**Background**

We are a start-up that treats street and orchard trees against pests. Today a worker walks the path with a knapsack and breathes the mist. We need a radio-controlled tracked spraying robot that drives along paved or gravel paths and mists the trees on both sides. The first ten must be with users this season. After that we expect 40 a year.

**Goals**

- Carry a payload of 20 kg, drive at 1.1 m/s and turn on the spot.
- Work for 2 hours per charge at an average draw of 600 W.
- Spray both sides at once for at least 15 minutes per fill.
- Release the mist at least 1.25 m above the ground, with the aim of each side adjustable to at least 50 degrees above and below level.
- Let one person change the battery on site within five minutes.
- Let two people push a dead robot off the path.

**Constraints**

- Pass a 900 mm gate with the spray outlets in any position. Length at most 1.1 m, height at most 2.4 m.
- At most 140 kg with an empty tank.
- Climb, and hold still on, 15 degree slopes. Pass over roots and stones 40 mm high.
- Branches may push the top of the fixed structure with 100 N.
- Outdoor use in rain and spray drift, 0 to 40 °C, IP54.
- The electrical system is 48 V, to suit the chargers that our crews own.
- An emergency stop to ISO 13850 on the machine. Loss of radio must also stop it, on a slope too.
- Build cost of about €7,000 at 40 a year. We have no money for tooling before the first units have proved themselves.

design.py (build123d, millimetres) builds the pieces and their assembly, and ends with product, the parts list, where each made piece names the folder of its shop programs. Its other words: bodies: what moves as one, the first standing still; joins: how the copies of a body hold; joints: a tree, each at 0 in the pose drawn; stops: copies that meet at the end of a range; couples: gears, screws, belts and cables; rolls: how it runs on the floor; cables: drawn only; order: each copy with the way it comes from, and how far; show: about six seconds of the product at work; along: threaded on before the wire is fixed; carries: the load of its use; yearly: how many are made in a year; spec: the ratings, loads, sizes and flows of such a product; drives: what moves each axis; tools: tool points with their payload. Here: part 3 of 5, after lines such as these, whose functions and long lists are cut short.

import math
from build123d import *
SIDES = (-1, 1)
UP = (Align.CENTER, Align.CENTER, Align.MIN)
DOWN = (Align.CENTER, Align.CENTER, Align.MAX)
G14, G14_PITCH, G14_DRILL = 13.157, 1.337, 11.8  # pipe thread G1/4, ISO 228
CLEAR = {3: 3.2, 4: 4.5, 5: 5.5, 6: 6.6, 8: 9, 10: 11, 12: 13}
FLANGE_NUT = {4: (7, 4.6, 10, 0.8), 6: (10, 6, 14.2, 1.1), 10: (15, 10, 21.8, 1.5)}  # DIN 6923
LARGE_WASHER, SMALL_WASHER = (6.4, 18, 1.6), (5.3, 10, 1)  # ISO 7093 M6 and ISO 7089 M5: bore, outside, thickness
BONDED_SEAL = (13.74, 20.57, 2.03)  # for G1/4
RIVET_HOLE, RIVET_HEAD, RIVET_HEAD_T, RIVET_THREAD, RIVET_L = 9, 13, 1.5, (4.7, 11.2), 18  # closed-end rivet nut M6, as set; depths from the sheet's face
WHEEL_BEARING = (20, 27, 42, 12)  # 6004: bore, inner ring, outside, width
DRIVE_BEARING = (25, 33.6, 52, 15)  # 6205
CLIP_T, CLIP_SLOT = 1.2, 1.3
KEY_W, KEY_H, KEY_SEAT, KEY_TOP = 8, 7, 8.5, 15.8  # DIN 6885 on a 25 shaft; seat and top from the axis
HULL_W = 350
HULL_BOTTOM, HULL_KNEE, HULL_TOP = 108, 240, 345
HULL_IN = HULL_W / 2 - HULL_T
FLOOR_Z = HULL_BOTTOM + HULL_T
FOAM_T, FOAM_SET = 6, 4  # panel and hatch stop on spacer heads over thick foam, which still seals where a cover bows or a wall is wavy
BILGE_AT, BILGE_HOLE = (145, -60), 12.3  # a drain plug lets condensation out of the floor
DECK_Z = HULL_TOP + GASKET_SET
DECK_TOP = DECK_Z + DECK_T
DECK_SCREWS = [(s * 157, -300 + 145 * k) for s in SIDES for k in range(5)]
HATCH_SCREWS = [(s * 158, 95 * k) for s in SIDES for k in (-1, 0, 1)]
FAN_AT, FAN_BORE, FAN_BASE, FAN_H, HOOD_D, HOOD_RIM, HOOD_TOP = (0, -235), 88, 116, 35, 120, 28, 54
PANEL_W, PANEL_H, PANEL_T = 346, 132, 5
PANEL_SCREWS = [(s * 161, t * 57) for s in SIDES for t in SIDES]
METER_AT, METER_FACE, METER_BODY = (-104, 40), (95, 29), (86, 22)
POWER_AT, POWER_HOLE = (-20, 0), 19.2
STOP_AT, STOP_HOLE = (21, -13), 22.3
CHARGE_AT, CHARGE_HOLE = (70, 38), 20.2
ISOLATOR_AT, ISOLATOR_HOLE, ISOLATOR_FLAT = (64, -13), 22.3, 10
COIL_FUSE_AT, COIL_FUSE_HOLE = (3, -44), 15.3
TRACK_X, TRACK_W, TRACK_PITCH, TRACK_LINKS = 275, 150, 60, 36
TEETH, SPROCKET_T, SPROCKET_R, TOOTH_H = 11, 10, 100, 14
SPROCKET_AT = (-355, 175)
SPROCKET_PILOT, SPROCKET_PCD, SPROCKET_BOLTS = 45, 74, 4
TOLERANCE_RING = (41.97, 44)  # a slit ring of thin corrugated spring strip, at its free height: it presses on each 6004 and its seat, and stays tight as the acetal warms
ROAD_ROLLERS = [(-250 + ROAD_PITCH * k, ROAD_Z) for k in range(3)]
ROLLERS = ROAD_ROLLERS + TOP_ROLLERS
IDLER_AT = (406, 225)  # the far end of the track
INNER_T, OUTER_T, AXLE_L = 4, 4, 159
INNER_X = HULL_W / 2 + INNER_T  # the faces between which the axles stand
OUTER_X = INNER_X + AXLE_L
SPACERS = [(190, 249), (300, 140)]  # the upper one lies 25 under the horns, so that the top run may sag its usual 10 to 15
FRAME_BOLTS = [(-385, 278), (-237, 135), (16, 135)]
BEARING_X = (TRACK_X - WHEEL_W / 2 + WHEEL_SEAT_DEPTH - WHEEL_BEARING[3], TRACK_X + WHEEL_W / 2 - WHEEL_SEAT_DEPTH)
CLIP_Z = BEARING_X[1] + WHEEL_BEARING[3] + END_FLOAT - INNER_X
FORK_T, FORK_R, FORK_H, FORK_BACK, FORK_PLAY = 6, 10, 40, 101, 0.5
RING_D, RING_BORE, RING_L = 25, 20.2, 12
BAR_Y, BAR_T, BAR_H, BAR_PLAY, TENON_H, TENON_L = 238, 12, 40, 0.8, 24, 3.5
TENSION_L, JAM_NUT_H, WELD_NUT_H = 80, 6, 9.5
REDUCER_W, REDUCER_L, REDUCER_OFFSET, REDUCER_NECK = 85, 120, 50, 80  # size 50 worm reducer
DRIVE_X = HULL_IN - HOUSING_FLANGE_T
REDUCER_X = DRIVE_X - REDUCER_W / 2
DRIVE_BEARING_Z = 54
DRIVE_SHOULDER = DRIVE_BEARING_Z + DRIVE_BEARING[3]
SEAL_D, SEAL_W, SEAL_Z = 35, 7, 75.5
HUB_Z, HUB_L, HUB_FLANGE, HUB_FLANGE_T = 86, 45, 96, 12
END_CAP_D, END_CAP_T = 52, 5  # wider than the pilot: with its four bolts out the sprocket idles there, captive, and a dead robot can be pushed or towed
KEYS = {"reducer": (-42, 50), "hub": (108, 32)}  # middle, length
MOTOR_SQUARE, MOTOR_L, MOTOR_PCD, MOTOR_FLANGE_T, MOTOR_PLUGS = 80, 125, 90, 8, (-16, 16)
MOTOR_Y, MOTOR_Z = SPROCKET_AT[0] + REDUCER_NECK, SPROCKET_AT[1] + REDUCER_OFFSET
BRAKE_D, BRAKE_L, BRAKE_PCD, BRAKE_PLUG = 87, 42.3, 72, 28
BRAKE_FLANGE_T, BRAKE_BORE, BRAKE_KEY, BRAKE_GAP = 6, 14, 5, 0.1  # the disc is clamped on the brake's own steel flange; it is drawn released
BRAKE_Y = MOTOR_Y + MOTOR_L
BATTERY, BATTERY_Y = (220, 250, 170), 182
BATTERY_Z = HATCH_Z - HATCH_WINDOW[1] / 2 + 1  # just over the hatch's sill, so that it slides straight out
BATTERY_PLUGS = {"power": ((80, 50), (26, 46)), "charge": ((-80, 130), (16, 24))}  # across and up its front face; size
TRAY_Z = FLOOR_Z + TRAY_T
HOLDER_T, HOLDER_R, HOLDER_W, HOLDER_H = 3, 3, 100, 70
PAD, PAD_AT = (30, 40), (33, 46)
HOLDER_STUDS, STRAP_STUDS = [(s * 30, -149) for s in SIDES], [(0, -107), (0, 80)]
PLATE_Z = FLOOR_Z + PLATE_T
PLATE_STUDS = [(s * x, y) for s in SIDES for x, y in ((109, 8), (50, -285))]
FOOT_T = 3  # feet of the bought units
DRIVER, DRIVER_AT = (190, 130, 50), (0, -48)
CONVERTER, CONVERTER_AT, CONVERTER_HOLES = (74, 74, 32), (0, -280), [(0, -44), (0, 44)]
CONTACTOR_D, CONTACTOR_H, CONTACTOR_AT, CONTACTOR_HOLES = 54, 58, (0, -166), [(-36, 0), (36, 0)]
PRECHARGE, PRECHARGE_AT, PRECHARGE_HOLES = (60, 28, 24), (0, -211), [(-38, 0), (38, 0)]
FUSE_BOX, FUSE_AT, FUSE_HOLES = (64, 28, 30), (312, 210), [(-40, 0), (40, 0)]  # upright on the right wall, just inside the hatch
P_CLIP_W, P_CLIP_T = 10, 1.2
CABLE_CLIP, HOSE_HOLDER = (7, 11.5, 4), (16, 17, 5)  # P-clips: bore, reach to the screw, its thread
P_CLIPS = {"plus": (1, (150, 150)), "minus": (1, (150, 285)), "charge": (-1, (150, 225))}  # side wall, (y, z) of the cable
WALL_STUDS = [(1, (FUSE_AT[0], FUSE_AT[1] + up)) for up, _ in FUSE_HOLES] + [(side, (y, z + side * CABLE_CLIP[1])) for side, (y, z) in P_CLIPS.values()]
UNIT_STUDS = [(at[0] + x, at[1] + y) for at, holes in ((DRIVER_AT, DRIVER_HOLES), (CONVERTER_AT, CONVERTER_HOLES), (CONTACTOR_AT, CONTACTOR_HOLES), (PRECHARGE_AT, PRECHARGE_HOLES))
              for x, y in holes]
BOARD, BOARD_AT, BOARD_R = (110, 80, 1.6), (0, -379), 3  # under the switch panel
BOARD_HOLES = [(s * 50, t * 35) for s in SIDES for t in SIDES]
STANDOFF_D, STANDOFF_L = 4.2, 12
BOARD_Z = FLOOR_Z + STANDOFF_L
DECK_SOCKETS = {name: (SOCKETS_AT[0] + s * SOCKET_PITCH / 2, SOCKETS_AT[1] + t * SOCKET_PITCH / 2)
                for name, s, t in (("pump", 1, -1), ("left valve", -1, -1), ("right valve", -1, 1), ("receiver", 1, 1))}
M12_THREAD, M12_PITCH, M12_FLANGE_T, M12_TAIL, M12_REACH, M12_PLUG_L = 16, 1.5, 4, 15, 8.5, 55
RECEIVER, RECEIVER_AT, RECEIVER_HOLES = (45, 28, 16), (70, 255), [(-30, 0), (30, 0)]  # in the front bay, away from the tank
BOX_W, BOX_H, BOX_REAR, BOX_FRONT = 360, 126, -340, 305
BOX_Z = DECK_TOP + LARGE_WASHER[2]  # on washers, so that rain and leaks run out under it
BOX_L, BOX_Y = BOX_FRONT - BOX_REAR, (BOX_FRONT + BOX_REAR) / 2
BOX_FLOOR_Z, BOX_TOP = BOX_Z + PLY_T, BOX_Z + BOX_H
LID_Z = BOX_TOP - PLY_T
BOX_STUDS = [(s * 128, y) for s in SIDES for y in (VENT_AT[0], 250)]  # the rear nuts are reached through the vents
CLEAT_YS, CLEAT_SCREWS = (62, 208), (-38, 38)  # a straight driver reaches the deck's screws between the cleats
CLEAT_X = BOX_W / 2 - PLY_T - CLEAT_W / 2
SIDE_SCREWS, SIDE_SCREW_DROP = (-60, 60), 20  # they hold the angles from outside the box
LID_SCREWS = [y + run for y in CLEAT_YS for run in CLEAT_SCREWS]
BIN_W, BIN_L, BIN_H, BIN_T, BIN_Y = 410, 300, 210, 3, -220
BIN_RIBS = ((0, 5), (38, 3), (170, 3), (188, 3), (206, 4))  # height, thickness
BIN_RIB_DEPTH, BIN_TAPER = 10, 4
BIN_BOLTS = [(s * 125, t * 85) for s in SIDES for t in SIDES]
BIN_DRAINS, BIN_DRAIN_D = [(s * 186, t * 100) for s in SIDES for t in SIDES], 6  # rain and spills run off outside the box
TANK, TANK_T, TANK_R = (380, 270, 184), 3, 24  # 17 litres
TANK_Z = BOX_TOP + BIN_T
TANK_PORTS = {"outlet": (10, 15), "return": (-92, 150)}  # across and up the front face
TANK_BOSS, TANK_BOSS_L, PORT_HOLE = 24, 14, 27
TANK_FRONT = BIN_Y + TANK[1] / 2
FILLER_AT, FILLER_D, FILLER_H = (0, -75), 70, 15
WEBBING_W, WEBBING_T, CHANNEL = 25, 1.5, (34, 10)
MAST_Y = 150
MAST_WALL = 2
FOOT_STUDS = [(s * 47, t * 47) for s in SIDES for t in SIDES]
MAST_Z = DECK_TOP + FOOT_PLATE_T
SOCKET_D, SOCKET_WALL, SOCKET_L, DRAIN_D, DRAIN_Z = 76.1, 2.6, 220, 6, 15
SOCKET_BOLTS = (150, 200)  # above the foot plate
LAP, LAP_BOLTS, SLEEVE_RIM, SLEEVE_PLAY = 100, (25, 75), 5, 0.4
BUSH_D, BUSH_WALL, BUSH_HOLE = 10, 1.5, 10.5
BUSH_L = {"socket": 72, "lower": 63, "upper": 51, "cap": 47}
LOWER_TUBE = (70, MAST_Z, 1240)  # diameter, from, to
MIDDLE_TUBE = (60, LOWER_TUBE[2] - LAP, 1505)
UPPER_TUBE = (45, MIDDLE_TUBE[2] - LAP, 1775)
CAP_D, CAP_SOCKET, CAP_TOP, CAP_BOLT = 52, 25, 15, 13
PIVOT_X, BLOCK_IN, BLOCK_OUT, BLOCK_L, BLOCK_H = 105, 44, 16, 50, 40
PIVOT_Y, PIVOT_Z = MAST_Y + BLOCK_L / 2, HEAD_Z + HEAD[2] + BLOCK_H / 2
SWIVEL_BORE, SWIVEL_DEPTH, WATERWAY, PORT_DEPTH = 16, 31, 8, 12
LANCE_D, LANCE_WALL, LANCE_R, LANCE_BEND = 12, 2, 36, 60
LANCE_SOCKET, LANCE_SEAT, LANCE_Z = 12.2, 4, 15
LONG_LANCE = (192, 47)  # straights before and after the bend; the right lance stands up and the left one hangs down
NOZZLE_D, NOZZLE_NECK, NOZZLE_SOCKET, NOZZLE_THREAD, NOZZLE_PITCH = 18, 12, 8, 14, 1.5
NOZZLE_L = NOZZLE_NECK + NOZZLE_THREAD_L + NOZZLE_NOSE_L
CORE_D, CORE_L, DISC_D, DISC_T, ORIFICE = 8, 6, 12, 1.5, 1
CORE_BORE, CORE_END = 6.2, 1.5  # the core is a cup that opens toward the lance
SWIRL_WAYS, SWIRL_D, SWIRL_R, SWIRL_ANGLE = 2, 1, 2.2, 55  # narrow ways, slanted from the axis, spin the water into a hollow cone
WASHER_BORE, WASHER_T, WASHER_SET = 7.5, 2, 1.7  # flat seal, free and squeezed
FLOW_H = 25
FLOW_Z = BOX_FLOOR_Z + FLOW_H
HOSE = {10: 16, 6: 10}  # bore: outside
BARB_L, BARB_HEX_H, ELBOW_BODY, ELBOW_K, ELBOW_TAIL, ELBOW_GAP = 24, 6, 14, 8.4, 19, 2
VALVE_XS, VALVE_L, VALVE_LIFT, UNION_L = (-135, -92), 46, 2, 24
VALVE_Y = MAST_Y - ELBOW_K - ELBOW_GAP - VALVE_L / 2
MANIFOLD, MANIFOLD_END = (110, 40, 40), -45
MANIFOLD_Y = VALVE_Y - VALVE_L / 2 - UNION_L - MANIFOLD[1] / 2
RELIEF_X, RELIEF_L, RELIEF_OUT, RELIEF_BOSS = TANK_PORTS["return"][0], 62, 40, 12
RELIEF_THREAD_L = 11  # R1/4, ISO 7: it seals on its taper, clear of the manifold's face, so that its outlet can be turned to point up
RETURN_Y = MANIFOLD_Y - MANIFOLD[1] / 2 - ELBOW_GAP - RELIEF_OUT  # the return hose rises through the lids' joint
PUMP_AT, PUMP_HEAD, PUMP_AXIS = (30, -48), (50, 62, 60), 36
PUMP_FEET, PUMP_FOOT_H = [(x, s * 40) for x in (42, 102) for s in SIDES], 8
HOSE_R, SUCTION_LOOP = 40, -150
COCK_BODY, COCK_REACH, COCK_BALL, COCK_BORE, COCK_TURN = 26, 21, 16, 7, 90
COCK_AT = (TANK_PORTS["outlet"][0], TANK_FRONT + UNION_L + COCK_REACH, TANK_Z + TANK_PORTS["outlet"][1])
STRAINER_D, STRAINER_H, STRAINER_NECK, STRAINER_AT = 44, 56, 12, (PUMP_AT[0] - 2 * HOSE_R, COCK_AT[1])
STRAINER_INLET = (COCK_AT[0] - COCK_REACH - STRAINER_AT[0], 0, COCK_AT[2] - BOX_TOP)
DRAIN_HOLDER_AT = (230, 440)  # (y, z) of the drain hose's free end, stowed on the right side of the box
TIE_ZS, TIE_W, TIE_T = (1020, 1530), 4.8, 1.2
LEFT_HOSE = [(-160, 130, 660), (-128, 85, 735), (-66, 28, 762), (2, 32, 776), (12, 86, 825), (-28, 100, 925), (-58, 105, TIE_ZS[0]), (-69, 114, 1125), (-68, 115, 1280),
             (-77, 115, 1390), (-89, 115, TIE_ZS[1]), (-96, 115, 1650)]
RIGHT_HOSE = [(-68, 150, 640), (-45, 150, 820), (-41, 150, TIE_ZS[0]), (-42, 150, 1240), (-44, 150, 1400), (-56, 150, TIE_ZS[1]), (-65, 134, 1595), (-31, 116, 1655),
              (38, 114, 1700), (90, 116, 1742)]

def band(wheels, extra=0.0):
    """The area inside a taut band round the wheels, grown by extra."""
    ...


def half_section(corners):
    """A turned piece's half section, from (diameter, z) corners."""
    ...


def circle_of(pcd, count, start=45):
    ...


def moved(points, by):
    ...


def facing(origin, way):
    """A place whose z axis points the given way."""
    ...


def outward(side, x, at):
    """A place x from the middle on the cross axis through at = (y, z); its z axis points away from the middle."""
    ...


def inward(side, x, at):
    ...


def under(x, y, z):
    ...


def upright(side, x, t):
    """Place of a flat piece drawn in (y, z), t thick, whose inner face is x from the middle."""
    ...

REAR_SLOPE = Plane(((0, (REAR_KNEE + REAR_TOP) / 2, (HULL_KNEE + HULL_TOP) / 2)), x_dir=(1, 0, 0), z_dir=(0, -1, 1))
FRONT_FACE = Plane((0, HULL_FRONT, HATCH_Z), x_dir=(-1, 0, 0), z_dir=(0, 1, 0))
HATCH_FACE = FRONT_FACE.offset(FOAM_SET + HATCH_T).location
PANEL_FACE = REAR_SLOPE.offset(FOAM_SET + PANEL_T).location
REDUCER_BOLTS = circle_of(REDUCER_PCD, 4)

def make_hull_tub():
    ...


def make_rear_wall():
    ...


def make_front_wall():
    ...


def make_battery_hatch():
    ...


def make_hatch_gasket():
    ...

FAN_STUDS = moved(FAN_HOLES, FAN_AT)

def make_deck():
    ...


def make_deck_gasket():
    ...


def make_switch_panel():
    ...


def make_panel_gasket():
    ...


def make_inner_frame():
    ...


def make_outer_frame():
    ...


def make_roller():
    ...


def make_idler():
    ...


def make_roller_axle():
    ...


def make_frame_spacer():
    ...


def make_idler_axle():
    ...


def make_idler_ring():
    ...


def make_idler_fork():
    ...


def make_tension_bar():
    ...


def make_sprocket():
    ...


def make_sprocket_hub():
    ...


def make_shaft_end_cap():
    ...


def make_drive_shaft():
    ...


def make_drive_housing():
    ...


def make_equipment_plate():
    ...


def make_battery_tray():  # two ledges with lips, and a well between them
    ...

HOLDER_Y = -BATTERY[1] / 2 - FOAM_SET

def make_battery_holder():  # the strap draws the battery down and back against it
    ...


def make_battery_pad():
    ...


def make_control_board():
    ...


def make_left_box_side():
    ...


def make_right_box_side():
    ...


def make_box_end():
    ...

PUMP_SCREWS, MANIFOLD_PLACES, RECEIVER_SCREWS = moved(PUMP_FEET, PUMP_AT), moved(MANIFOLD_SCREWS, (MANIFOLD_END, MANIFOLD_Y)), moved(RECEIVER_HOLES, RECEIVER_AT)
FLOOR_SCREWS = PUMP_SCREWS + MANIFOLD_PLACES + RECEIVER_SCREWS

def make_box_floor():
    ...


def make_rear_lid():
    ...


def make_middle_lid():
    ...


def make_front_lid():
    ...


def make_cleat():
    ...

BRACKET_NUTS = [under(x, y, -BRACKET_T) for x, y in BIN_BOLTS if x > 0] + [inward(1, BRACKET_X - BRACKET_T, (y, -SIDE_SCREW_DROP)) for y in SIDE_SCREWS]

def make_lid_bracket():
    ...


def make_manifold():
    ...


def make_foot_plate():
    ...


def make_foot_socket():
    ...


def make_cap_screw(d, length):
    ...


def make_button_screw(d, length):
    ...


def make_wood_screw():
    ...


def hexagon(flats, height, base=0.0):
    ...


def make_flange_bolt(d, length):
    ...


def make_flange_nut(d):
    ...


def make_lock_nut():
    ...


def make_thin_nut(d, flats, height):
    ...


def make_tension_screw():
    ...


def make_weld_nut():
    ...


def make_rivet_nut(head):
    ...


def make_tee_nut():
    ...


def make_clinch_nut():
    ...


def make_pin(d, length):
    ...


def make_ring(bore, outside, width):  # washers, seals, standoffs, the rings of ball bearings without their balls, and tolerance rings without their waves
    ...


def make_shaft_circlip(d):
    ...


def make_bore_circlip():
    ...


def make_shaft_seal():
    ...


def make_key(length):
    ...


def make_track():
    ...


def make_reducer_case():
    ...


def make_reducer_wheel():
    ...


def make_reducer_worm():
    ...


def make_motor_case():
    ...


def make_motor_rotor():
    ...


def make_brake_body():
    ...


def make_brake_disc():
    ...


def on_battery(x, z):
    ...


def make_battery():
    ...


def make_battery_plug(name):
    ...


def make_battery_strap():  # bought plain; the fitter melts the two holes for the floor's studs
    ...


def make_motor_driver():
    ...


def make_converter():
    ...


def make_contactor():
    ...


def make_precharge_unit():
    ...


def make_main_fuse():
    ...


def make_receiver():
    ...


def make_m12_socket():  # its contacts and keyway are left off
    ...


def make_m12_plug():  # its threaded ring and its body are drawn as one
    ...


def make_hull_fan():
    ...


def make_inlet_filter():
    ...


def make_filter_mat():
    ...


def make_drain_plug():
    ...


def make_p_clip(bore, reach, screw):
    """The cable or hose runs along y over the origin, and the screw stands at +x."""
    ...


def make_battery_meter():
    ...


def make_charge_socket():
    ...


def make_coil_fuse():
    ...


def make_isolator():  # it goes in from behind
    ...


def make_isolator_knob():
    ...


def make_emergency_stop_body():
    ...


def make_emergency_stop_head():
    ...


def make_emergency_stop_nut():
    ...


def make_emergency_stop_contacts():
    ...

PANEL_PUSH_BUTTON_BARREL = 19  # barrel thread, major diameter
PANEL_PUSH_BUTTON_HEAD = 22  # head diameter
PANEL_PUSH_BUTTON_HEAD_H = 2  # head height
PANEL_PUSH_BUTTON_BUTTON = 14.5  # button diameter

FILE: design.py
PANEL_PUSH_BUTTON_RAISE = 0.3  # how far the button stands above the head
PANEL_PUSH_BUTTON_TRAVEL = 2.5  # button travel
PANEL_PUSH_BUTTON_THREAD_L = 16  # threaded length behind the panel's front
PANEL_PUSH_BUTTON_DEPTH = 30  # depth behind the panel's front, without the tabs
PANEL_PUSH_BUTTON_TABS = [[-4.75, 0], [0, 0], [4.75, 0]]  # tabs' places, x and y
PANEL_PUSH_BUTTON_TAB_L = 7  # tab length
PANEL_PUSH_BUTTON_NUT = 22  # nut across flats
PANEL_PUSH_BUTTON_PANEL = PANEL_T  # panel thickness for which the nut is drawn
PANEL_PUSH_BUTTON_RING = []  # diameter of the light ring, on lit sizes


def make_panel_push_button_body():
    with BuildPart() as body:
        with Locations((0, 0, PANEL_PUSH_BUTTON_HEAD_H / 2)):
            Cylinder(PANEL_PUSH_BUTTON_HEAD / 2, PANEL_PUSH_BUTTON_HEAD_H)
        chamfer(body.edges().sort_by(Axis.Z)[-1], 0.8)
        with Locations((0, 0, -PANEL_PUSH_BUTTON_THREAD_L / 2)):
            Cylinder(PANEL_PUSH_BUTTON_BARREL / 2, PANEL_PUSH_BUTTON_THREAD_L)
        with Locations((0, 0, -PANEL_PUSH_BUTTON_DEPTH / 2)):
            Cylinder(PANEL_PUSH_BUTTON_BARREL / 2 - 1, PANEL_PUSH_BUTTON_DEPTH)  # plastic switch block
        with Locations(*[(x, y, -PANEL_PUSH_BUTTON_DEPTH - PANEL_PUSH_BUTTON_TAB_L / 2) for x, y in PANEL_PUSH_BUTTON_TABS]):
            Box(0.5, 2.2 if PANEL_PUSH_BUTTON_BARREL < 14 else 2.8, PANEL_PUSH_BUTTON_TAB_L)
        with Locations(*[Location((x, y, -PANEL_PUSH_BUTTON_DEPTH - PANEL_PUSH_BUTTON_TAB_L + 2), (0, 90, 0)) for x, y in PANEL_PUSH_BUTTON_TABS]):
            Cylinder(0.6, 1, mode=Mode.SUBTRACT)
        for ring in PANEL_PUSH_BUTTON_RING:  # light ring round the button
            with Locations((0, 0, PANEL_PUSH_BUTTON_HEAD_H)):
                Cylinder(ring / 2, 0.5, mode=Mode.SUBTRACT)
        with Locations((0, 0, PANEL_PUSH_BUTTON_HEAD_H - 2.6 - PANEL_PUSH_BUTTON_TRAVEL)):
            Cylinder(PANEL_PUSH_BUTTON_BUTTON / 2 + 0.1, 9, align=(Align.CENTER, Align.CENTER, Align.MIN), mode=Mode.SUBTRACT)
    return body.part


def make_panel_push_button_button():
    with BuildPart() as button:
        with Locations((0, 0, PANEL_PUSH_BUTTON_HEAD_H - 2.5)):
            Cylinder(PANEL_PUSH_BUTTON_BUTTON / 2, 2.5 + PANEL_PUSH_BUTTON_RAISE, align=(Align.CENTER, Align.CENTER, Align.MIN))
        fillet(button.edges().sort_by(Axis.Z)[-1], 0.25)
    return button.part


def make_panel_push_button_nut():
    with BuildPart() as nut:
        with BuildSketch(Plane.XY.offset(-PANEL_PUSH_BUTTON_PANEL)):
            RegularPolygon(PANEL_PUSH_BUTTON_NUT / 2, 6, major_radius=False)
            Circle(PANEL_PUSH_BUTTON_BARREL / 2 + 0.04, mode=Mode.SUBTRACT)
        extrude(amount=-3)
    return nut.part


# ---- Bin, tank and liquid circuit

def make_bin():  # bought plain; the fitter drills its floor and its front wall
    foot = (BIN_W - 2 * BIN_RIB_DEPTH, BIN_L - 2 * BIN_RIB_DEPTH)
    top = (foot[0] + 2 * BIN_TAPER, foot[1] + 2 * BIN_TAPER)
    with BuildPart() as crate:
        for z, t in BIN_RIBS:
            with BuildSketch(Plane.XY.offset(z)):
                RectangleRounded(BIN_W - 4 * (z < BIN_H / 2), BIN_L - 4 * (z < BIN_H / 2), 12)
            extrude(amount=t)
        for x in (BIN_W / 2 - 18, BIN_W / 2 - 40):  # upright ribs at the corners
            with Locations((-x, 0), (x, 0)):
                Box(BIN_T, BIN_L - 6, BIN_H, align=UP)
        for y in (BIN_L / 2 - 18, BIN_L / 2 - 40, 55):
            with Locations((0, -y), (0, y)):
                Box(BIN_W - 6, BIN_T, BIN_H, align=UP)
        for wall, mode in ((0, Mode.ADD), (BIN_T, Mode.SUBTRACT)):
            for z, (w, l) in ((wall, foot), (BIN_H, top)):
                with BuildSketch(Plane.XY.offset(z)):
                    RectangleRounded(w - 2 * wall, l - 2 * wall, 9 - wall)
            loft(ruled=True, mode=mode)
        for d, places in ((CLEAR[6], BIN_BOLTS), (BIN_DRAIN_D, BIN_DRAINS)):
            with Locations(*[(x, y, BIN_T) for x, y in places]):
                Hole(d / 2, BIN_T)
        with Locations(*[facing((x, TANK[1] / 2, BIN_T + z), (0, -1, 0)) for x, z in TANK_PORTS.values()]):
            Hole(PORT_HOLE / 2, 2 * BIN_RIB_DEPTH)
    return crate.part


def tank_body(wall):
    with BuildPart() as body:
        with Locations((0, 0, TANK[2] / 2)):
            Box(*(v - 2 * wall for v in TANK))
        fillet(body.edges(), TANK_R - wall)
        with Locations(*[(s * BIN_BOLTS[-1][0], 0) for s in SIDES]):
            Box(CHANNEL[0] + 2 * wall, TANK[1], CHANNEL[1] + wall, align=UP, mode=Mode.SUBTRACT)  # room for the straps and their bolts
    return body.part


def make_tank():
    with BuildPart() as tank:
        add(tank_body(0))
        with Locations((*FILLER_AT, TANK[2])):
            Cylinder(FILLER_D / 2, FILLER_H, align=UP)
        add(tank_body(TANK_T), mode=Mode.SUBTRACT)
        with Locations((*FILLER_AT, TANK[2] + FILLER_H)):
            Hole(FILLER_D / 2 - 4, FILLER_H + TANK_T)
        with Locations(*[facing((x, TANK[1] / 2, z), (0, 1, 0)) for x, z in TANK_PORTS.values()]):
            Cylinder(TANK_BOSS / 2, TANK_BOSS_L, align=DOWN)
            Hole(G14 / 2, TANK_BOSS_L)
    return tank.part


def make_screw_cap(d, vent):
    with BuildPart() as cap:
        revolve(half_section([(vent, 0), (d, 0), (d, -12), (d + 8, -12), (d + 8, 2), (d + 6, 3), (vent, 3)]), Axis.Z)
        with PolarLocations(d / 2 + 4, 12):
            with Locations((0, 0, -5)):
                Box(4, 4, 14)
    return cap.part


def make_tank_strap():  # bought plain; the fitter melts the two holes for the bin's screws
    y, low, high = TANK[1] / 2 - TANK_R, TANK_R + WEBBING_T, TANK[2] - TANK_R
    corners = [(y, high, TANK_R), (-y, high, TANK_R), (-y, low, TANK_R), (y, low, TANK_R)]
    with BuildPart() as strap:
        with BuildSketch(Plane.YZ):
            add(band(corners, WEBBING_T))
            add(band(corners), mode=Mode.SUBTRACT)
        extrude(amount=WEBBING_W / 2, both=True)
        with Locations((0, -40, TANK[2] + 0.5)):
            Box(WEBBING_W + 6, 40, 9, align=UP)  # cam buckle
        with Locations(*[(0, y, WEBBING_T) for x, y in BIN_BOLTS[:2]]):
            Hole(CLEAR[6] / 2, WEBBING_T)
    return strap.part


def tail(bore, start, length):
    """Half section corners of a barbed hose tail, from its root to its tip."""
    step = 0.2 * length
    return [(bore, start), (bore, start + step), *[c for k in range(1, 5) for c in ((bore + 0.8, start + k * step), (bore - 0.2, start + (k + 1) * step))]]


def hose_tail(bore, length):
    with BuildPart() as spigot:
        revolve(half_section([(0, 0), *tail(bore, 0, length), (0, length)]), Axis.Z)
    return spigot.part


def make_barb(bore):
    with BuildPart() as barb:
        add(hexagon(17, BARB_HEX_H))
        Cylinder(G14 / 2, 8, align=DOWN)
        with Locations((0, 0, BARB_HEX_H)):
            add(hose_tail(bore, BARB_L))
        Hole(0.375 * bore)
    return barb.part


def make_elbow(bore):
    across = Pos(0, 0, ELBOW_K) * Rot(0, 90, 0)
    with BuildPart() as elbow:
        Box(ELBOW_BODY, ELBOW_BODY, 1.1 * ELBOW_BODY, align=UP)
        Cylinder(G14 / 2, 11, align=DOWN)
        with Locations(across * Pos(0, 0, ELBOW_BODY / 2)):
            add(hose_tail(bore, ELBOW_TAIL))
        with Locations((0, 0, ELBOW_K + 4.5)):
            Cylinder(4, ELBOW_K + 16, align=DOWN, mode=Mode.SUBTRACT)
        with Locations(across):
            Cylinder(0.375 * bore, ELBOW_BODY + ELBOW_TAIL, align=UP, mode=Mode.SUBTRACT)
    return elbow.part


def make_union():  # its nut parts it, so that a valve goes on and off without being spun; the three parts are drawn as one
    with BuildPart() as union:
        add(hexagon(17, UNION_L))
        add(hexagon(22, UNION_L - 10, 5))
        with Locations((0, 0, UNION_L / 2)):
            Cylinder(G14 / 2, UNION_L + 18)
        Hole(WATERWAY / 2)
    return union.part


def make_pump():
    half = PUMP_HEAD[1] / 2
    with BuildPart() as pump:
        with Locations((0, 0, PUMP_AXIS)):
            Box(*PUMP_HEAD)
        fillet(pump.edges().filter_by(Axis.X), 8)
        with Locations((-PUMP_HEAD[0] / 2, 0, PUMP_AXIS)):
            Box(30, 32, 36, align=(Align.MAX, Align.CENTER, Align.CENTER))  # pressure switch
        with Locations(facing((PUMP_HEAD[0] / 2, 0, PUMP_AXIS), (1, 0, 0))):
            Cylinder(26, 102, align=UP)  # motor
        with Locations(((PUMP_FEET[0][0] + PUMP_FEET[-1][0]) / 2, 0, PUMP_FOOT_H)):
            Box(76, 96, 3, align=DOWN)
            Box(60, 24, 6, align=UP)
        with Locations(*PUMP_FEET):
            Cylinder(8, PUMP_FOOT_H, align=UP)  # rubber feet with steel sleeves
            Hole(CLEAR[5] / 2)
        with Locations(*[facing((0, s * half, FLOW_H), (0, s, 0)) for s in SIDES]):
            add(hose_tail(10, BARB_L))
            Hole(3.75)
    return pump.part


def make_cock_body():  # from the tank at -y, to the strainer at -x or the drain at +x
    ports = [facing(Vector(way) * COCK_REACH, way) for way in ((0, -1, 0), (-1, 0, 0), (1, 0, 0))]
    with BuildPart() as body:
        Box(COCK_BODY, COCK_BODY, COCK_BODY)
        with Locations(*ports):
            Cylinder(10, COCK_REACH, align=DOWN)
        Sphere(COCK_BALL / 2 + 0.05, rotation=(0, 0, 90), mode=Mode.SUBTRACT)
        Cylinder(3.05, COCK_BODY, align=UP, mode=Mode.SUBTRACT)
        with Locations(ports[2]):
            add(hose_tail(10, BARB_L))
            with Locations((0, 0, BARB_L)):
                Hole(COCK_BORE / 2, BARB_L + COCK_REACH - 5)
        with Locations(*ports[:2]):
            CounterBoreHole(COCK_BORE / 2, G14 / 2, 10.5, COCK_REACH - 5)
    return body.part


def make_cock_ball():  # with its stem and handle
    with BuildPart() as ball:
        Sphere(COCK_BALL / 2, rotation=(0, 0, 90))
        Cylinder(3, COCK_BODY / 2 + 2, align=UP)
        with Locations((0, 0, COCK_BODY / 2 + 1)):
            Box(8, 44, 12, align=UP)
        with BuildSketch(Plane.XZ.offset(COCK_BALL)):
            Circle(COCK_BORE / 2)
        with BuildLine():
            FilletPolyline((0, -COCK_BALL), (0, 0), (-COCK_BALL, 0), radius=4)
        sweep(mode=Mode.SUBTRACT)
    return ball.part


def make_strainer():  # a pot whose basket lifts out at the top; the basket is left out
    pot, tip = STRAINER_D - 6, -STRAINER_NECK - BARB_L
    with BuildPart() as strainer:
        revolve(half_section([(0, tip), *[(d, -z) for d, z in tail(10, STRAINER_NECK, BARB_L)[::-1]], (16, -STRAINER_NECK), (16, 0), (STRAINER_D, 0), (STRAINER_D, STRAINER_H),
                              (0, STRAINER_H)]), Axis.Z)
        with Locations(facing(STRAINER_INLET, (1, 0, 0))):
            Cylinder(10, STRAINER_INLET[0], align=DOWN)
            Cylinder(G14 / 2, 9, align=UP)
            with Locations((0, 0, 9)):
                Hole(3.75, STRAINER_INLET[0])
        with Locations((0, 0, STRAINER_H)):
            CounterBoreHole(3.75, pot / 2, STRAINER_H - 4)
    return strainer.part


RELIEF_ROOT = Pos(RELIEF_BOSS, 0, RELIEF_OUT) * Rot(0, 90, 0)


def make_relief_valve():  # angle pattern
    with BuildPart() as valve:
        add(hexagon(22, 12))
        Cylinder(10, RELIEF_L, align=UP)
        Cylinder(G14 / 2, RELIEF_THREAD_L, align=DOWN)
        with Locations(RELIEF_ROOT):
            Cylinder(6, RELIEF_BOSS, align=DOWN)
            add(hose_tail(6, BARB_L))
            with Locations((0, 0, BARB_L)):
                Hole(2.25, BARB_L + RELIEF_BOSS)
        with Locations((0, 0, -RELIEF_THREAD_L)):  # drawn shut
            Cylinder(3, RELIEF_OUT, align=UP, mode=Mode.SUBTRACT)
    return valve.part


def make_valve_body():
    with BuildPart() as body:
        Box(28, VALVE_L, 30)
        Cylinder(6.5, 56, align=UP)  # the plunger's tube
        with BuildSketch(Plane.XY.offset(15)):  # coil
            RectangleRounded(30, 34, 5)
        extrude(amount=36)
        with Locations((0, -17, 38)):
            Box(18, 20, 18)  # plug
        for s, reach in ((-1, 17), (1, 25)):
            with Locations(facing((0, s * VALVE_L / 2, 0), (0, s, 0))):
                CounterBoreHole(WATERWAY / 2, G14 / 2, 10.5, reach)
        with Locations((0, 0, 7)):
            Cylinder(11.5, 4, align=UP, mode=Mode.SUBTRACT)
            Cylinder(5.05, 25 + VALVE_LIFT, align=UP, mode=Mode.SUBTRACT)
        with Locations((0, 0), (0, -8.5)):  # the seat, and the riser from the inlet
            Cylinder(2, 8, align=UP, mode=Mode.SUBTRACT)
    return body.part


def make_valve_plunger():
    with BuildPart() as plunger:
        with Locations((0, 0, 7)):
            Cylinder(5, 25, align=UP)
    return plunger.part


def make_swirl_core():
    outside = CORE_D - 0.1
    with BuildPart() as core:
        with Locations((0, 0, CORE_L - CORE_END / 2)):
            Cylinder(outside / 2, CORE_END)
            with PolarLocations(SWIRL_R, SWIRL_WAYS):
                Cylinder(SWIRL_D / 2, CORE_L, rotation=(SWIRL_ANGLE, 0, 0), mode=Mode.SUBTRACT)
        add(make_ring(CORE_BORE, outside, CORE_L - CORE_END))
    return core.part


def make_hose_clip(bore):
    inside = HOSE[bore] - 0.4
    with BuildPart() as clip:
        Cylinder(inside / 2 + 0.7, 9)
        with Locations((inside / 2 + 2.5, 0)):
            Box(5, 10, 9)
        Hole(inside / 2)
    return clip.part


def on_tail(root):
    """A hose's end, pushed on to 1 short of the tail's root."""
    return root * Pos(0, 0, 1)


def ahead(place, distance):
    return (place * Pos(0, 0, distance)).position


def way_of(place):
    return ahead(place, 1) - place.position


VALVE_PLACES = [Pos(x, VALVE_Y, FLOW_Z) for x in VALVE_XS]
BLOCK_PLACES = [Pos(s * PIVOT_X, PIVOT_Y, PIVOT_Z) * Rot(0, 90 - 90 * s, 0) for s in SIDES]
VALVE_ELBOWS = [Plane((x, VALVE_Y + VALVE_L / 2 + ELBOW_GAP, FLOW_Z), x_dir=(0, 0, 1), z_dir=(0, 1, 0)).location for x in VALVE_XS]
HEAD_ELBOWS = [Plane((s * PIVOT_X, PIVOT_Y - BLOCK_L - ELBOW_GAP, PIVOT_Z), x_dir=(0, 0, -1), z_dir=(0, -1, 0)).location for s in SIDES]
TANK_MOUTHS = {name: facing((x, TANK_FRONT, TANK_Z + z), (0, 1, 0)) for name, (x, z) in TANK_PORTS.items()}
SEALED_PORTS = [TANK_MOUTHS["return"], facing((MANIFOLD_END, MANIFOLD_Y, FLOW_Z), (1, 0, 0))]
RETURN_BARB, INLET_BARB = (port * Pos(0, 0, BONDED_SEAL[2]) for port in SEALED_PORTS)
RELIEF_PLACE = Plane((RELIEF_X, RETURN_Y + RELIEF_OUT, FLOW_Z), x_dir=(0, 0, 1), z_dir=(0, -1, 0)).location
PUMP_PORTS = [facing((PUMP_AT[0], PUMP_AT[1] + s * PUMP_HEAD[1] / 2, FLOW_Z), (0, s, 0)) for s in SIDES]
ELBOW_ROOT = Pos(ELBOW_BODY / 2, 0, ELBOW_K) * Rot(0, 90, 0)
DRAIN_X = BOX_W / 2 + P_CLIP_T + HOSE[10] / 2

HOSE_ENDS = {name: [on_tail(root) for root in roots] for name, roots in {
    "suction": (PUMP_PORTS[0], under(*STRAINER_AT, BOX_TOP - STRAINER_NECK) * Rot(0, 0, 90)),
    "pressure": (PUMP_PORTS[1], INLET_BARB * Pos(0, 0, BARB_HEX_H)),
    "left": (VALVE_ELBOWS[0] * ELBOW_ROOT, HEAD_ELBOWS[0] * ELBOW_ROOT),
    "drain": (Pos(COCK_AT) * Pos(COCK_REACH, 0, 0) * Rot(0, 90, 0),),
    "return": (RETURN_BARB * Pos(0, 0, BARB_HEX_H), RELIEF_PLACE * RELIEF_ROOT),
    "right": (VALVE_ELBOWS[1] * ELBOW_ROOT, HEAD_ELBOWS[1] * ELBOW_ROOT)}.items()}
HOSE_CORNERS = {"suction": [(PUMP_AT[0], SUCTION_LOOP, FLOW_Z), (STRAINER_AT[0], SUCTION_LOOP, FLOW_Z), (*STRAINER_AT, FLOW_Z)],
                "pressure": [(PUMP_AT[0], MANIFOLD_Y, FLOW_Z)],
                "return": [(RELIEF_X, RETURN_Y, TANK_Z + TANK_PORTS["return"][1])],
                "drain": [(DRAIN_X, *COCK_AT[1:]), *[(DRAIN_X, DRAIN_HOLDER_AT[0] + run, DRAIN_HOLDER_AT[1]) for run in (-110, 50)]]}


def bends(points, r):
    """The ends of the straights and arcs along a run through the points, each with the direction there."""
    ways = [(b - a).normalized() for a, b in zip(points, points[1:])]
    stations = [(points[0], ways[0])]
    for corner, before, after in zip(points[1:], ways, ways[1:]):
        back = r * math.tan(math.radians(before.get_angle(after)) / 2)
        stations += [(corner - before * back, before), (corner + after * back, after)]
    return stations + [(points[-1], ways[-1])]


def make_hose(name, bore, route=()):
    """A hose about its first end: round its corners, or up the mast through the route."""
    start, *end = HOSE_ENDS[name]
    origin = start.position
    with BuildPart() as hose:
        with BuildLine():
            if route:
                first, last = ahead(start, BOX_TOP - origin.Z + 10) - origin, ahead(end[0], 30) - origin
                Line((0, 0, 0), first)
                Spline(first, *[Vector(p) - origin for p in route], last, tangents=(way_of(start), -way_of(end[0])), tangent_scalars=(1, 1))
                Line(last, end[0].position - origin)
            else:
                run = bends([Vector(p) - origin for p in (origin, *HOSE_CORNERS[name], *[place.position for place in end])], HOSE_R)
                for k, ((a, way), (b, _)) in enumerate(zip(run, run[1:])):
                    if k % 2:
                        TangentArc(a, b, tangent=way)
                    elif (b - a).length > 0.01:
                        Line(a, b)
        with BuildSketch(Plane((0, 0, 0), z_dir=way_of(start))):
            Circle(HOSE[bore] / 2)
            Circle(bore / 2, mode=Mode.SUBTRACT)
        sweep()
    return hose.part


def make_hose_tie(z, tube):
    right, left = (next(p for p in route if p[2] == z) for route in (RIGHT_HOSE, LEFT_HOSE))
    bundle = [(0, 0, tube[0] / 2), (right[0], right[1] - MAST_Y, HOSE[6] / 2), (left[0], left[1] - MAST_Y, HOSE[10] / 2)]
    with BuildPart() as tie:
        with BuildSketch():
            add(band(bundle, TIE_T))
            with Locations((0, tube[0] / 2 + 2)):
                Rectangle(7, 6)
            add(band(bundle), mode=Mode.SUBTRACT)
        extrude(amount=TIE_W / 2, both=True)
    return tie.part


# ---- Places

def both(x, places, place=outward):
    """Places on the left, then on the right."""
    return [place(s, x, at) for s in SIDES for at in places]


def drive(side, z):
    return outward(side, DRIVE_X + z, SPROCKET_AT)


def on_panel(at, n=0.0):
    return PANEL_FACE * Pos(*at, n)


def across_mast(z, outer, inner, joint):
    """Places of a cross bolt's bush, of its head on the panel's side, and of its nut."""
    seat = MAST_Y + math.sqrt((inner / 2 - MAST_WALL) ** 2 - (BUSH_D / 2) ** 2)
    return facing((0, seat, z), (0, -1, 0)), facing((0, seat - BUSH_L[joint], z), (0, -1, 0)), facing((0, MAST_Y + outer / 2, z), (0, 1, 0))


MOTORS = [Pos(s * REDUCER_X, MOTOR_Y, MOTOR_Z) * Rot(90, 0, 0) for s in SIDES]
BRAKES = [Pos(s * REDUCER_X, BRAKE_Y, MOTOR_Z) * Rot(-90, 0, 0) for s in SIDES]
TAKE_UPS = [Pos(s * TRACK_X, 0, IDLER_AT[1]) for s in SIDES]
SPINDLES = [Pos(s * PIVOT_X, PIVOT_Y, PIVOT_Z) * Rot(0, lean, 0) * Rot(-90, 0, 180) for s, lean in zip(SIDES, (180, 0))]
LANCES = [spindle * Pos(0, LANCE_SEAT, LANCE_Z) * Rot(-90, 0, 180) for spindle in SPINDLES]
LANCE_TIP = Pos(LANCE_R, 0, LONG_LANCE[0]) * Rot(0, LANCE_BEND, 0) * Pos(-LANCE_R, 0, LONG_LANCE[1])
NOZZLES = [root * LANCE_TIP * Pos(0, 0, -NOZZLE_SOCKET) for root in LANCES]
DISC_Z = NOZZLE_L + WASHER_SET
SOCKET_JOINT = [across_mast(MAST_Z + z, SOCKET_D, LOWER_TUBE[0], "socket") for z in SOCKET_BOLTS]
LOWER_JOINT = [across_mast(LOWER_TUBE[2] - z, LOWER_TUBE[0], MIDDLE_TUBE[0], "lower") for z in LAP_BOLTS]
UPPER_JOINT = [across_mast(MIDDLE_TUBE[2] - z, MIDDLE_TUBE[0], UPPER_TUBE[0], "upper") for z in LAP_BOLTS]
CAP_JOINT = [across_mast(UPPER_TUBE[2] - CAP_BOLT, CAP_D, UPPER_TUBE[0], "cap")]
BATTERY_PLACE, TRAY_PLACE = Pos(0, BATTERY_Y, BATTERY_Z), Pos(0, BATTERY_Y, TRAY_Z)
BRACKETS = [Pos(0, BIN_Y, LID_Z) * Rot(0, 0, turn) for turn in (180, 0)]
SIDE_PLACES = [(BIN_Y + y, LID_Z - SIDE_SCREW_DROP) for y in SIDE_SCREWS]
SOCKET_PLACES = {name: Pos(*at, DECK_TOP) for name, at in DECK_SOCKETS.items()}
FUSE_PLACE = inward(1, HULL_IN, FUSE_AT)
BIN_PLACES = moved(BIN_BOLTS, (0, BIN_Y))
HOLDER_PLACES, STRAP_PLACES = (moved(studs, (0, BATTERY_Y)) for studs in (HOLDER_STUDS, STRAP_STUDS))
WHEELS = ROLLERS + [IDLER_AT]

if __name__ == "__main__":
    track, roller, idler, axle, spacer = make_track(), make_roller(), make_idler(), make_roller_axle(), make_frame_spacer()
    inner_frame, outer_frame, fork, bar, idler_axle, idler_ring = make_inner_frame(), make_outer_frame(), make_idler_fork(), make_tension_bar(), make_idler_axle(), make_idler_ring()
    wheel_inner, wheel_outer = make_ring(*WHEEL_BEARING[:2], WHEEL_BEARING[3]), make_ring(*WHEEL_BEARING[1:])
    drive_inner, drive_outer = make_ring(*DRIVE_BEARING[:2], DRIVE_BEARING[3]), make_ring(*DRIVE_BEARING[1:])
    bolt_10, button_6, screw_3, stud_4 = make_flange_bolt(10, 30), make_button_screw(6, 20), make_button_screw(3, 8), make_pin(4, 12)
    nut = {d: make_flange_nut(d) for d in FLANGE_NUT}
    spacer_nut, washer_6, lock_nut_6, tee_nut_5, screw_5 = make_rivet_nut(FOAM_SET), make_ring(*LARGE_WASHER), make_lock_nut(), make_tee_nut(), make_cap_screw(5, 12)
    m12_socket, m12_plug = make_m12_socket(), Pos(0, 0, M12_FLANGE_T) * make_m12_plug()
    barb, elbow, clip = ({bore: make(bore) for bore in HOSE} for make in (make_barb, make_elbow, make_hose_clip))

    def at(places, piece):
        return [place * piece for place in places]

    assembly = Compound(children=[
        make_hull_tub(),  # Hull tub-1
        make_rear_wall(),  # Rear wall-1
        make_front_wall(),  # Front wall-1
        *at([Pos(x, y, HULL_TOP) for x, y in DECK_SCREWS], make_rivet_nut(RIVET_HEAD_T)),  # Rim nut
        *at([REAR_SLOPE.location * Pos(place) for place in PANEL_SCREWS], spacer_nut),  # Panel nut
        *at([FRONT_FACE.location * Pos(place) for place in HATCH_SCREWS], spacer_nut),  # Hatch nut
        *at([Pos(x, y, HULL_BOTTOM) for x, y in PLATE_STUDS + HOLDER_PLACES + STRAP_PLACES], make_pin(6, 16)),  # Floor stud
        *at([inward(side, HULL_W / 2, place) for side, place in WALL_STUDS], stud_4),  # Wall stud
        under(*BILGE_AT, HULL_BOTTOM) * make_drain_plug(),  # Drain plug-1
        Pos(*BILGE_AT, FLOOR_Z) * make_thin_nut(12, 17, 4),  # Drain plug nut-1

        *at([upright(s, HULL_W / 2, INNER_T) for s in SIDES], inner_frame),  # Inner frame
        *at([upright(s, OUTER_X, OUTER_T) for s in SIDES], outer_frame),  # Outer frame
        *at(both(INNER_X, FRAME_BOLTS), make_flange_bolt(10, 20)),  # Frame bolt
        *at(both(HULL_IN, FRAME_BOLTS, inward), nut[10]),  # Frame nut
        *at([Plane.YZ.offset(s * TRACK_X).location for s in SIDES], track),  # Track
        *at(both(TRACK_X, ROLLERS), roller),  # Roller
        *at(both(TRACK_X, [IDLER_AT]), idler),  # Idler
        *at([outward(s, x, wheel) for s in SIDES for wheel in WHEELS for x in BEARING_X], wheel_outer),  # Wheel bearing outer ring
        *at([outward(s, x, wheel) for s in SIDES for wheel in WHEELS for x in BEARING_X], make_ring(*TOLERANCE_RING, WHEEL_BEARING[3])),  # Tolerance ring
        *at([outward(s, x, wheel) for s in SIDES for wheel in WHEELS for x in BEARING_X], wheel_inner),  # Wheel bearing inner ring
        *at(both(INNER_X, ROLLERS), axle),  # Roller axle
        *at(both(INNER_X + CLIP_Z + 0.05, ROLLERS), make_shaft_circlip(20)),  # Axle circlip
        *at(both(INNER_X, SPACERS), spacer),  # Frame spacer
        *at([inward(s, HULL_W / 2 if place in ROAD_ROLLERS else HULL_IN, place) for s in SIDES for place in ROLLERS + SPACERS], bolt_10),  # Inner axle bolt
        *at(both(OUTER_X + OUTER_T, ROLLERS + SPACERS), bolt_10),  # Outer axle bolt

        *at(both(INNER_X, [IDLER_AT]), idler_axle),  # Idler axle
        *at([outward(s, x, IDLER_AT) for s in SIDES for x in (BEARING_X[0] - RING_L, BEARING_X[1] + WHEEL_BEARING[3])], idler_ring),  # Idler ring
        *at([place * Pos(0, IDLER_AT[0], 0) * Rot(0, 90 - 90 * s, 0) for s, place in zip(SIDES, TAKE_UPS)], fork),  # Idler fork
        *at([place * Pos(0, IDLER_AT[0] - FORK_BACK, 0) * Rot(90, 0, 0) for place in TAKE_UPS], make_weld_nut()),  # Fork nut
        *at([place for s in SIDES for place in (inward(s, HULL_W / 2, IDLER_AT), outward(s, OUTER_X + OUTER_T, IDLER_AT))], bolt_10),  # Idler lock bolt
        *at([Pos(s * (INNER_X + OUTER_X) / 2, BAR_Y + BAR_T, IDLER_AT[1]) * Rot(90, 0, 90 - 90 * s) for s in SIDES], bar),  # Tension bar
        *at([place * Pos(0, BAR_Y - 0.2, 0) * Rot(90, 0, 0) for place in TAKE_UPS], make_tension_screw()),  # Tension screw
        *at([place * Pos(0, BAR_Y + BAR_T + k * JAM_NUT_H, 0) * Rot(-90, 0, 0) for place in TAKE_UPS for k in range(2)], make_thin_nut(12, 18, JAM_NUT_H)),  # Thrust nut

        *at([drive(s, 0) for s in SIDES], make_drive_housing()),  # Drive housing
        *at([drive(s, DRIVE_BEARING_Z) for s in SIDES], drive_outer),  # Drive bearing outer ring
        *at([drive(s, DRIVE_BEARING_Z) for s in SIDES], drive_inner),  # Drive bearing inner ring
        *at([drive(s, DRIVE_SHOULDER + 0.1) for s in SIDES], make_bore_circlip()),  # Housing circlip
        *at([drive(s, SEAL_Z) for s in SIDES], make_shaft_seal()),  # Shaft seal
        *at([drive(s, 0) for s in SIDES], make_drive_shaft()),  # Drive shaft
        *at([drive(s, DRIVE_BEARING_Z - CLIP_T - 0.05) for s in SIDES], make_shaft_circlip(25)),  # Shaft circlip
        *at([drive(s, KEYS["reducer"][0]) * Pos(KEY_SEAT, 0, 0) * Rot(0, 90, 0) for s in SIDES], make_key(KEYS["reducer"][1])),  # Reducer key
        *at([drive(s, KEYS["hub"][0]) * Pos(KEY_SEAT, 0, 0) * Rot(0, 90, 0) for s in SIDES], make_key(KEYS["hub"][1])),  # Hub key
        *at([drive(s, HUB_Z) for s in SIDES], make_sprocket_hub()),  # Sprocket hub
        *at([drive(s, HUB_Z + HUB_L) for s in SIDES], make_shaft_end_cap()),  # Shaft end cap
        *at([drive(s, HUB_Z + HUB_L + END_CAP_T) for s in SIDES], bolt_10),  # Shaft end bolt
        *at([upright(s, TRACK_X - SPROCKET_T / 2, SPROCKET_T) * Pos(*SPROCKET_AT) for s in SIDES], make_sprocket()),  # Sprocket
        *at(both(TRACK_X + SPROCKET_T / 2, moved(circle_of(SPROCKET_PCD, SPROCKET_BOLTS), SPROCKET_AT)), make_flange_bolt(8, 20)),  # Sprocket bolt
        *at([Pos(s * REDUCER_X, *SPROCKET_AT) for s in SIDES], make_reducer_case()),  # Reducer case
        *at([drive(s, -REDUCER_W / 2) for s in SIDES], make_reducer_wheel()),  # Reducer wheel
        *at(MOTORS, make_reducer_worm()),  # Reducer worm
        *at(both(INNER_X, moved(REDUCER_BOLTS, SPROCKET_AT)), make_cap_screw(8, 35)),  # Reducer screw
        *at(MOTORS, make_motor_case()),  # Motor stator
        *at(MOTORS, make_motor_rotor()),  # Motor rotor
        *at([motor * under(x, y, -MOTOR_FLANGE_T) for motor in MOTORS for x, y in circle_of(MOTOR_PCD, 4)], make_cap_screw(6, 20)),  # Motor screw
        *at(BRAKES, make_brake_body()),  # Brake body
        *at([brake * Pos(0, 0, BRAKE_FLANGE_T + BRAKE_GAP) for brake in BRAKES], make_brake_disc()),  # Brake disc
        *at([brake * Pos(x, y, BRAKE_L) for brake in BRAKES for x, y in circle_of(BRAKE_PCD, 3, 90)], make_cap_screw(4, 50)),  # Brake screw

        Pos(0, 0, FLOOR_Z) * make_equipment_plate(),  # Equipment plate-1
        *at([Pos(x, y, FLOOR_Z) for x, y in UNIT_STUDS], stud_4),  # Unit stud
        *at([Pos(x, y, PLATE_Z + FOOT_T) for x, y in UNIT_STUDS], nut[4]),  # Unit nut
        *at([Pos(x, y, FLOOR_Z) for x, y in moved(BOARD_HOLES, BOARD_AT)], make_ring(3, STANDOFF_D, STANDOFF_L)),  # Board standoff
        Pos(*BOARD_AT, BOARD_Z) * make_control_board(),  # Control board-1
        *at([Pos(x, y, BOARD_Z + BOARD[2]) for x, y in moved(BOARD_HOLES, BOARD_AT)], screw_3),  # Board screw
        Pos(*DRIVER_AT, PLATE_Z) * make_motor_driver(),  # Motor driver-1
        Pos(*CONVERTER_AT, PLATE_Z) * make_converter(),  # Converter-1
        Pos(*CONTACTOR_AT, PLATE_Z) * make_contactor(),  # Contactor-1
        Pos(*PRECHARGE_AT, PLATE_Z) * make_precharge_unit(),  # Precharge unit-1
        FUSE_PLACE * make_main_fuse(),  # Main fuse-1
        *at([inward(side, HULL_IN, place) for side, place in P_CLIPS.values()], make_p_clip(*CABLE_CLIP)),  # Cable clip
        *at([inward(side, HULL_IN - (FOOT_T if k < len(FUSE_HOLES) else 2 * P_CLIP_T), place) for k, (side, place) in enumerate(WALL_STUDS)], nut[4]),  # Wall nut
        Pos(0, BATTERY_Y, FLOOR_Z) * make_battery_tray(),  # Battery tray-1
        BATTERY_PLACE * make_battery(),  # Battery-1
        BATTERY_PLACE * on_battery(*BATTERY_PLUGS["power"][0]) * make_battery_plug("power"),  # Battery plug-1
        BATTERY_PLACE * on_battery(*BATTERY_PLUGS["charge"][0]) * make_battery_plug("charge"),  # Charge plug-1
        TRAY_PLACE * make_battery_strap(),  # Battery strap-1
        *at([Pos(x, y, TRAY_Z + WEBBING_T) for x, y in STRAP_PLACES], washer_6),  # Strap washer
        TRAY_PLACE * make_battery_holder(),  # Battery holder-1
        *at([TRAY_PLACE * Pos(s * PAD_AT[0], HOLDER_Y, PAD_AT[1]) * Rot(-90, 0, 0) for s in SIDES], make_battery_pad()),  # Battery pad
        *at([Pos(x, y, z) for z, places in ((PLATE_Z, PLATE_STUDS), (TRAY_Z + HOLDER_T, HOLDER_PLACES), (TRAY_Z + WEBBING_T + LARGE_WASHER[2], STRAP_PLACES)) for x, y in places], nut[6]),  # Floor nut
        FRONT_FACE.location * make_hatch_gasket(),  # Hatch gasket-1
        HATCH_FACE * make_battery_hatch(),  # Battery hatch-1
        *at([HATCH_FACE * Pos(place) for place in HATCH_SCREWS], button_6),  # Hatch screw
        HATCH_FACE * make_inlet_filter(),  # Inlet filter-1
        HATCH_FACE * make_filter_mat(),  # Filter mat-1

        REAR_SLOPE.location * make_panel_gasket(),  # Panel gasket-1
        PANEL_FACE * make_switch_panel(),  # Switch panel-1
        *at([on_panel(place) for place in PANEL_SCREWS], button_6),  # Panel screw
        on_panel(METER_AT) * make_battery_meter(),  # Battery meter-1
        on_panel(POWER_AT) * Rot(0, 0, 90) * make_panel_push_button_body(),  # Power button-1
        on_panel(POWER_AT) * make_panel_push_button_button(),  # Power button cap-1
        on_panel(POWER_AT) * make_panel_push_button_nut(),  # Power button nut-1
        on_panel(CHARGE_AT) * make_charge_socket(),  # Charging socket-1
        on_panel(CHARGE_AT, -PANEL_T - 3) * make_thin_nut(20, 23, 3),  # Charging socket nut-1
        on_panel(ISOLATOR_AT) * make_isolator(),  # Isolator-1
        on_panel(ISOLATOR_AT) * make_ring(22, 31, 5),  # Isolator nut-1
        on_panel(ISOLATOR_AT) * make_isolator_knob(),  # Isolator knob-1
        on_panel(ISOLATOR_AT, 13) * screw_3,  # Isolator screw-1
        on_panel(COIL_FUSE_AT) * make_coil_fuse(),  # Coil fuse-1
        on_panel(COIL_FUSE_AT, -PANEL_T - 3) * make_thin_nut(15, 18, 3),  # Coil fuse nut-1
        on_panel(STOP_AT) * make_emergency_stop_body(),  # Emergency stop button body-1
        on_panel(STOP_AT) * make_emergency_stop_head(),  # Emergency stop button head-1
        on_panel(STOP_AT) * make_emergency_stop_nut(),  # Emergency stop button nut-1
        on_panel(STOP_AT) * make_emergency_stop_contacts(),  # Emergency stop button contacts-1

        Pos(0, 0, HULL_TOP) * make_deck_gasket(),  # Deck gasket-1
        Pos(0, 0, DECK_Z) * make_deck(),  # Deck-1
        *at([Pos(x, y, DECK_TOP) for x, y in DECK_SCREWS], button_6),  # Deck screw
        *at([Pos(x, MAST_Y + y, DECK_Z) for x, y in FOOT_STUDS], make_pin(6, 20)),  # Foot stud
        *at([Pos(x, y, DECK_Z) for x, y in BOX_STUDS], make_pin(6, 30)),  # Box stud
        *at([Pos(x, y, DECK_Z) for x, y in FAN_STUDS], make_pin(4, 16)),  # Fan stud
        Pos(*FAN_AT, DECK_TOP) * make_hull_fan(),  # Hull fan-1
        *at([Pos(x, y, DECK_TOP + FOOT_T) for x, y in FAN_STUDS], nut[4]),  # Fan nut
        SOCKET_PLACES["pump"] * m12_socket,  # Pump socket-1
        *at([SOCKET_PLACES["left valve"], SOCKET_PLACES["right valve"]], m12_socket),  # Valve socket
        SOCKET_PLACES["receiver"] * m12_socket,  # Radio socket-1
        SOCKET_PLACES["pump"] * m12_plug,  # Pump plug-1
        *at([SOCKET_PLACES["left valve"], SOCKET_PLACES["right valve"]], m12_plug),  # Valve plug
        SOCKET_PLACES["receiver"] * m12_plug,  # Radio plug-1
        Pos(0, MAST_Y, DECK_TOP) * make_foot_plate(),  # Foot plate-1
        Pos(0, MAST_Y, MAST_Z) * make_foot_socket(),  # Foot socket-1
        *at([Pos(x, MAST_Y + y, MAST_Z) for x, y in FOOT_STUDS], lock_nut_6),  # Foot nut

        Pos(0, 0, BOX_Z) * make_box_floor(),  # Box floor-1
        Pos(-BOX_W / 2, BOX_Y, BOX_Z + BOX_H / 2) * Rot(90, 90, 0) * make_left_box_side(),  # Left box side-1
        Pos(BOX_W / 2, BOX_Y, BOX_Z + BOX_H / 2) * Rot(90, -90, 0) * make_right_box_side(),  # Right box side-1
        *at([Pos(0, y, BOX_Z + BOX_H / 2) * Rot(90 * s, 0, 0) for s, y in zip(SIDES, (BOX_REAR, BOX_FRONT))], make_box_end()),  # Box end
        *at([Pos(s * CLEAT_X, y, LID_Z) for s in SIDES for y in CLEAT_YS], make_cleat()),  # Cleat
        *at([Pos(x, y, z) for z in (DECK_TOP, BOX_FLOOR_Z) for x, y in BOX_STUDS] + [Pos(x, y, TANK_Z + WEBBING_T) for x, y in BIN_PLACES], washer_6),  # Large washer
        *at([Pos(x, y, BOX_FLOOR_Z + LARGE_WASHER[2]) for x, y in BOX_STUDS], lock_nut_6),  # Box nut
        Pos(0, 0, LID_Z) * make_rear_lid(),  # Rear lid-1
        Pos(0, 0, LID_Z) * make_middle_lid(),  # Middle lid-1
        Pos(0, 0, LID_Z) * make_front_lid(),  # Front lid-1
        *at([Pos(s * CLEAT_X, y, BOX_TOP) for y in LID_SCREWS for s in SIDES], make_wood_screw()),  # Lid screw
        *at(BRACKETS, make_lid_bracket()),  # Lid bracket
        *at([bracket * place for bracket in BRACKETS for place in BRACKET_NUTS], make_clinch_nut()),  # Bracket nut
        *at(both(BOX_W / 2, SIDE_PLACES), washer_6),  # Side washer
        *at(both(BOX_W / 2 + LARGE_WASHER[2], SIDE_PLACES), button_6),  # Side screw
        *at([under(x, y, BOX_Z) for x, y in FLOOR_SCREWS], tee_nut_5),  # Floor tee nut
        Pos(*RECEIVER_AT, BOX_FLOOR_Z) * make_receiver(),  # Radio receiver-1
        *at([Pos(x, y, BOX_FLOOR_Z + FOOT_T) for x, y in RECEIVER_SCREWS], screw_5),  # Receiver screw

        Pos(*PUMP_AT, BOX_FLOOR_Z) * make_pump(),  # Diaphragm pump-1
        *at([Pos(x, y, BOX_FLOOR_Z + PUMP_FOOT_H) for x, y in PUMP_SCREWS], make_cap_screw(5, 16)),  # Pump screw
        Pos(COCK_AT) * make_cock_body(),  # Three-way cock body-1
        Pos(COCK_AT) * make_cock_ball(),  # Three-way cock ball-1
        Pos(*STRAINER_AT, BOX_TOP) * make_strainer(),  # Strainer-1
        Pos(*STRAINER_AT, BOX_TOP + STRAINER_H) * make_screw_cap(STRAINER_D, 0),  # Strainer cap-1
        Pos(MANIFOLD_END, MANIFOLD_Y, BOX_FLOOR_Z) * make_manifold(),  # Manifold-1
        *at([Pos(x, y, BOX_FLOOR_Z + MANIFOLD[2]) for x, y in MANIFOLD_PLACES], make_ring(*SMALL_WASHER)),  # Manifold washer
        *at([Pos(x, y, BOX_FLOOR_Z + MANIFOLD[2] + SMALL_WASHER[2]) for x, y in MANIFOLD_PLACES], make_cap_screw(5, 50)),  # Manifold screw
        *at(SEALED_PORTS, make_ring(*BONDED_SEAL)),  # Bonded seal
        RELIEF_PLACE * make_relief_valve(),  # Relief valve-1
        *at([facing((x, MANIFOLD_Y + MANIFOLD[1] / 2, FLOW_Z), (0, 1, 0)) for x in VALVE_XS] + [TANK_MOUTHS["outlet"]], make_union()),  # Union
        *at(VALVE_PLACES, make_valve_body()),  # Solenoid valve body
        *at(VALVE_PLACES, make_valve_plunger()),  # Solenoid valve plunger
        INLET_BARB * barb[10],  # Large hose barb-1
        RETURN_BARB * barb[6],  # Small hose barb-1
        *at([VALVE_ELBOWS[0], HEAD_ELBOWS[0]], elbow[10]),  # Large elbow
        *at([VALVE_ELBOWS[1], HEAD_ELBOWS[1]], elbow[6]),  # Small elbow
        Pos(HOSE_ENDS["suction"][0].position) * make_hose("suction", 10),  # Suction hose-1
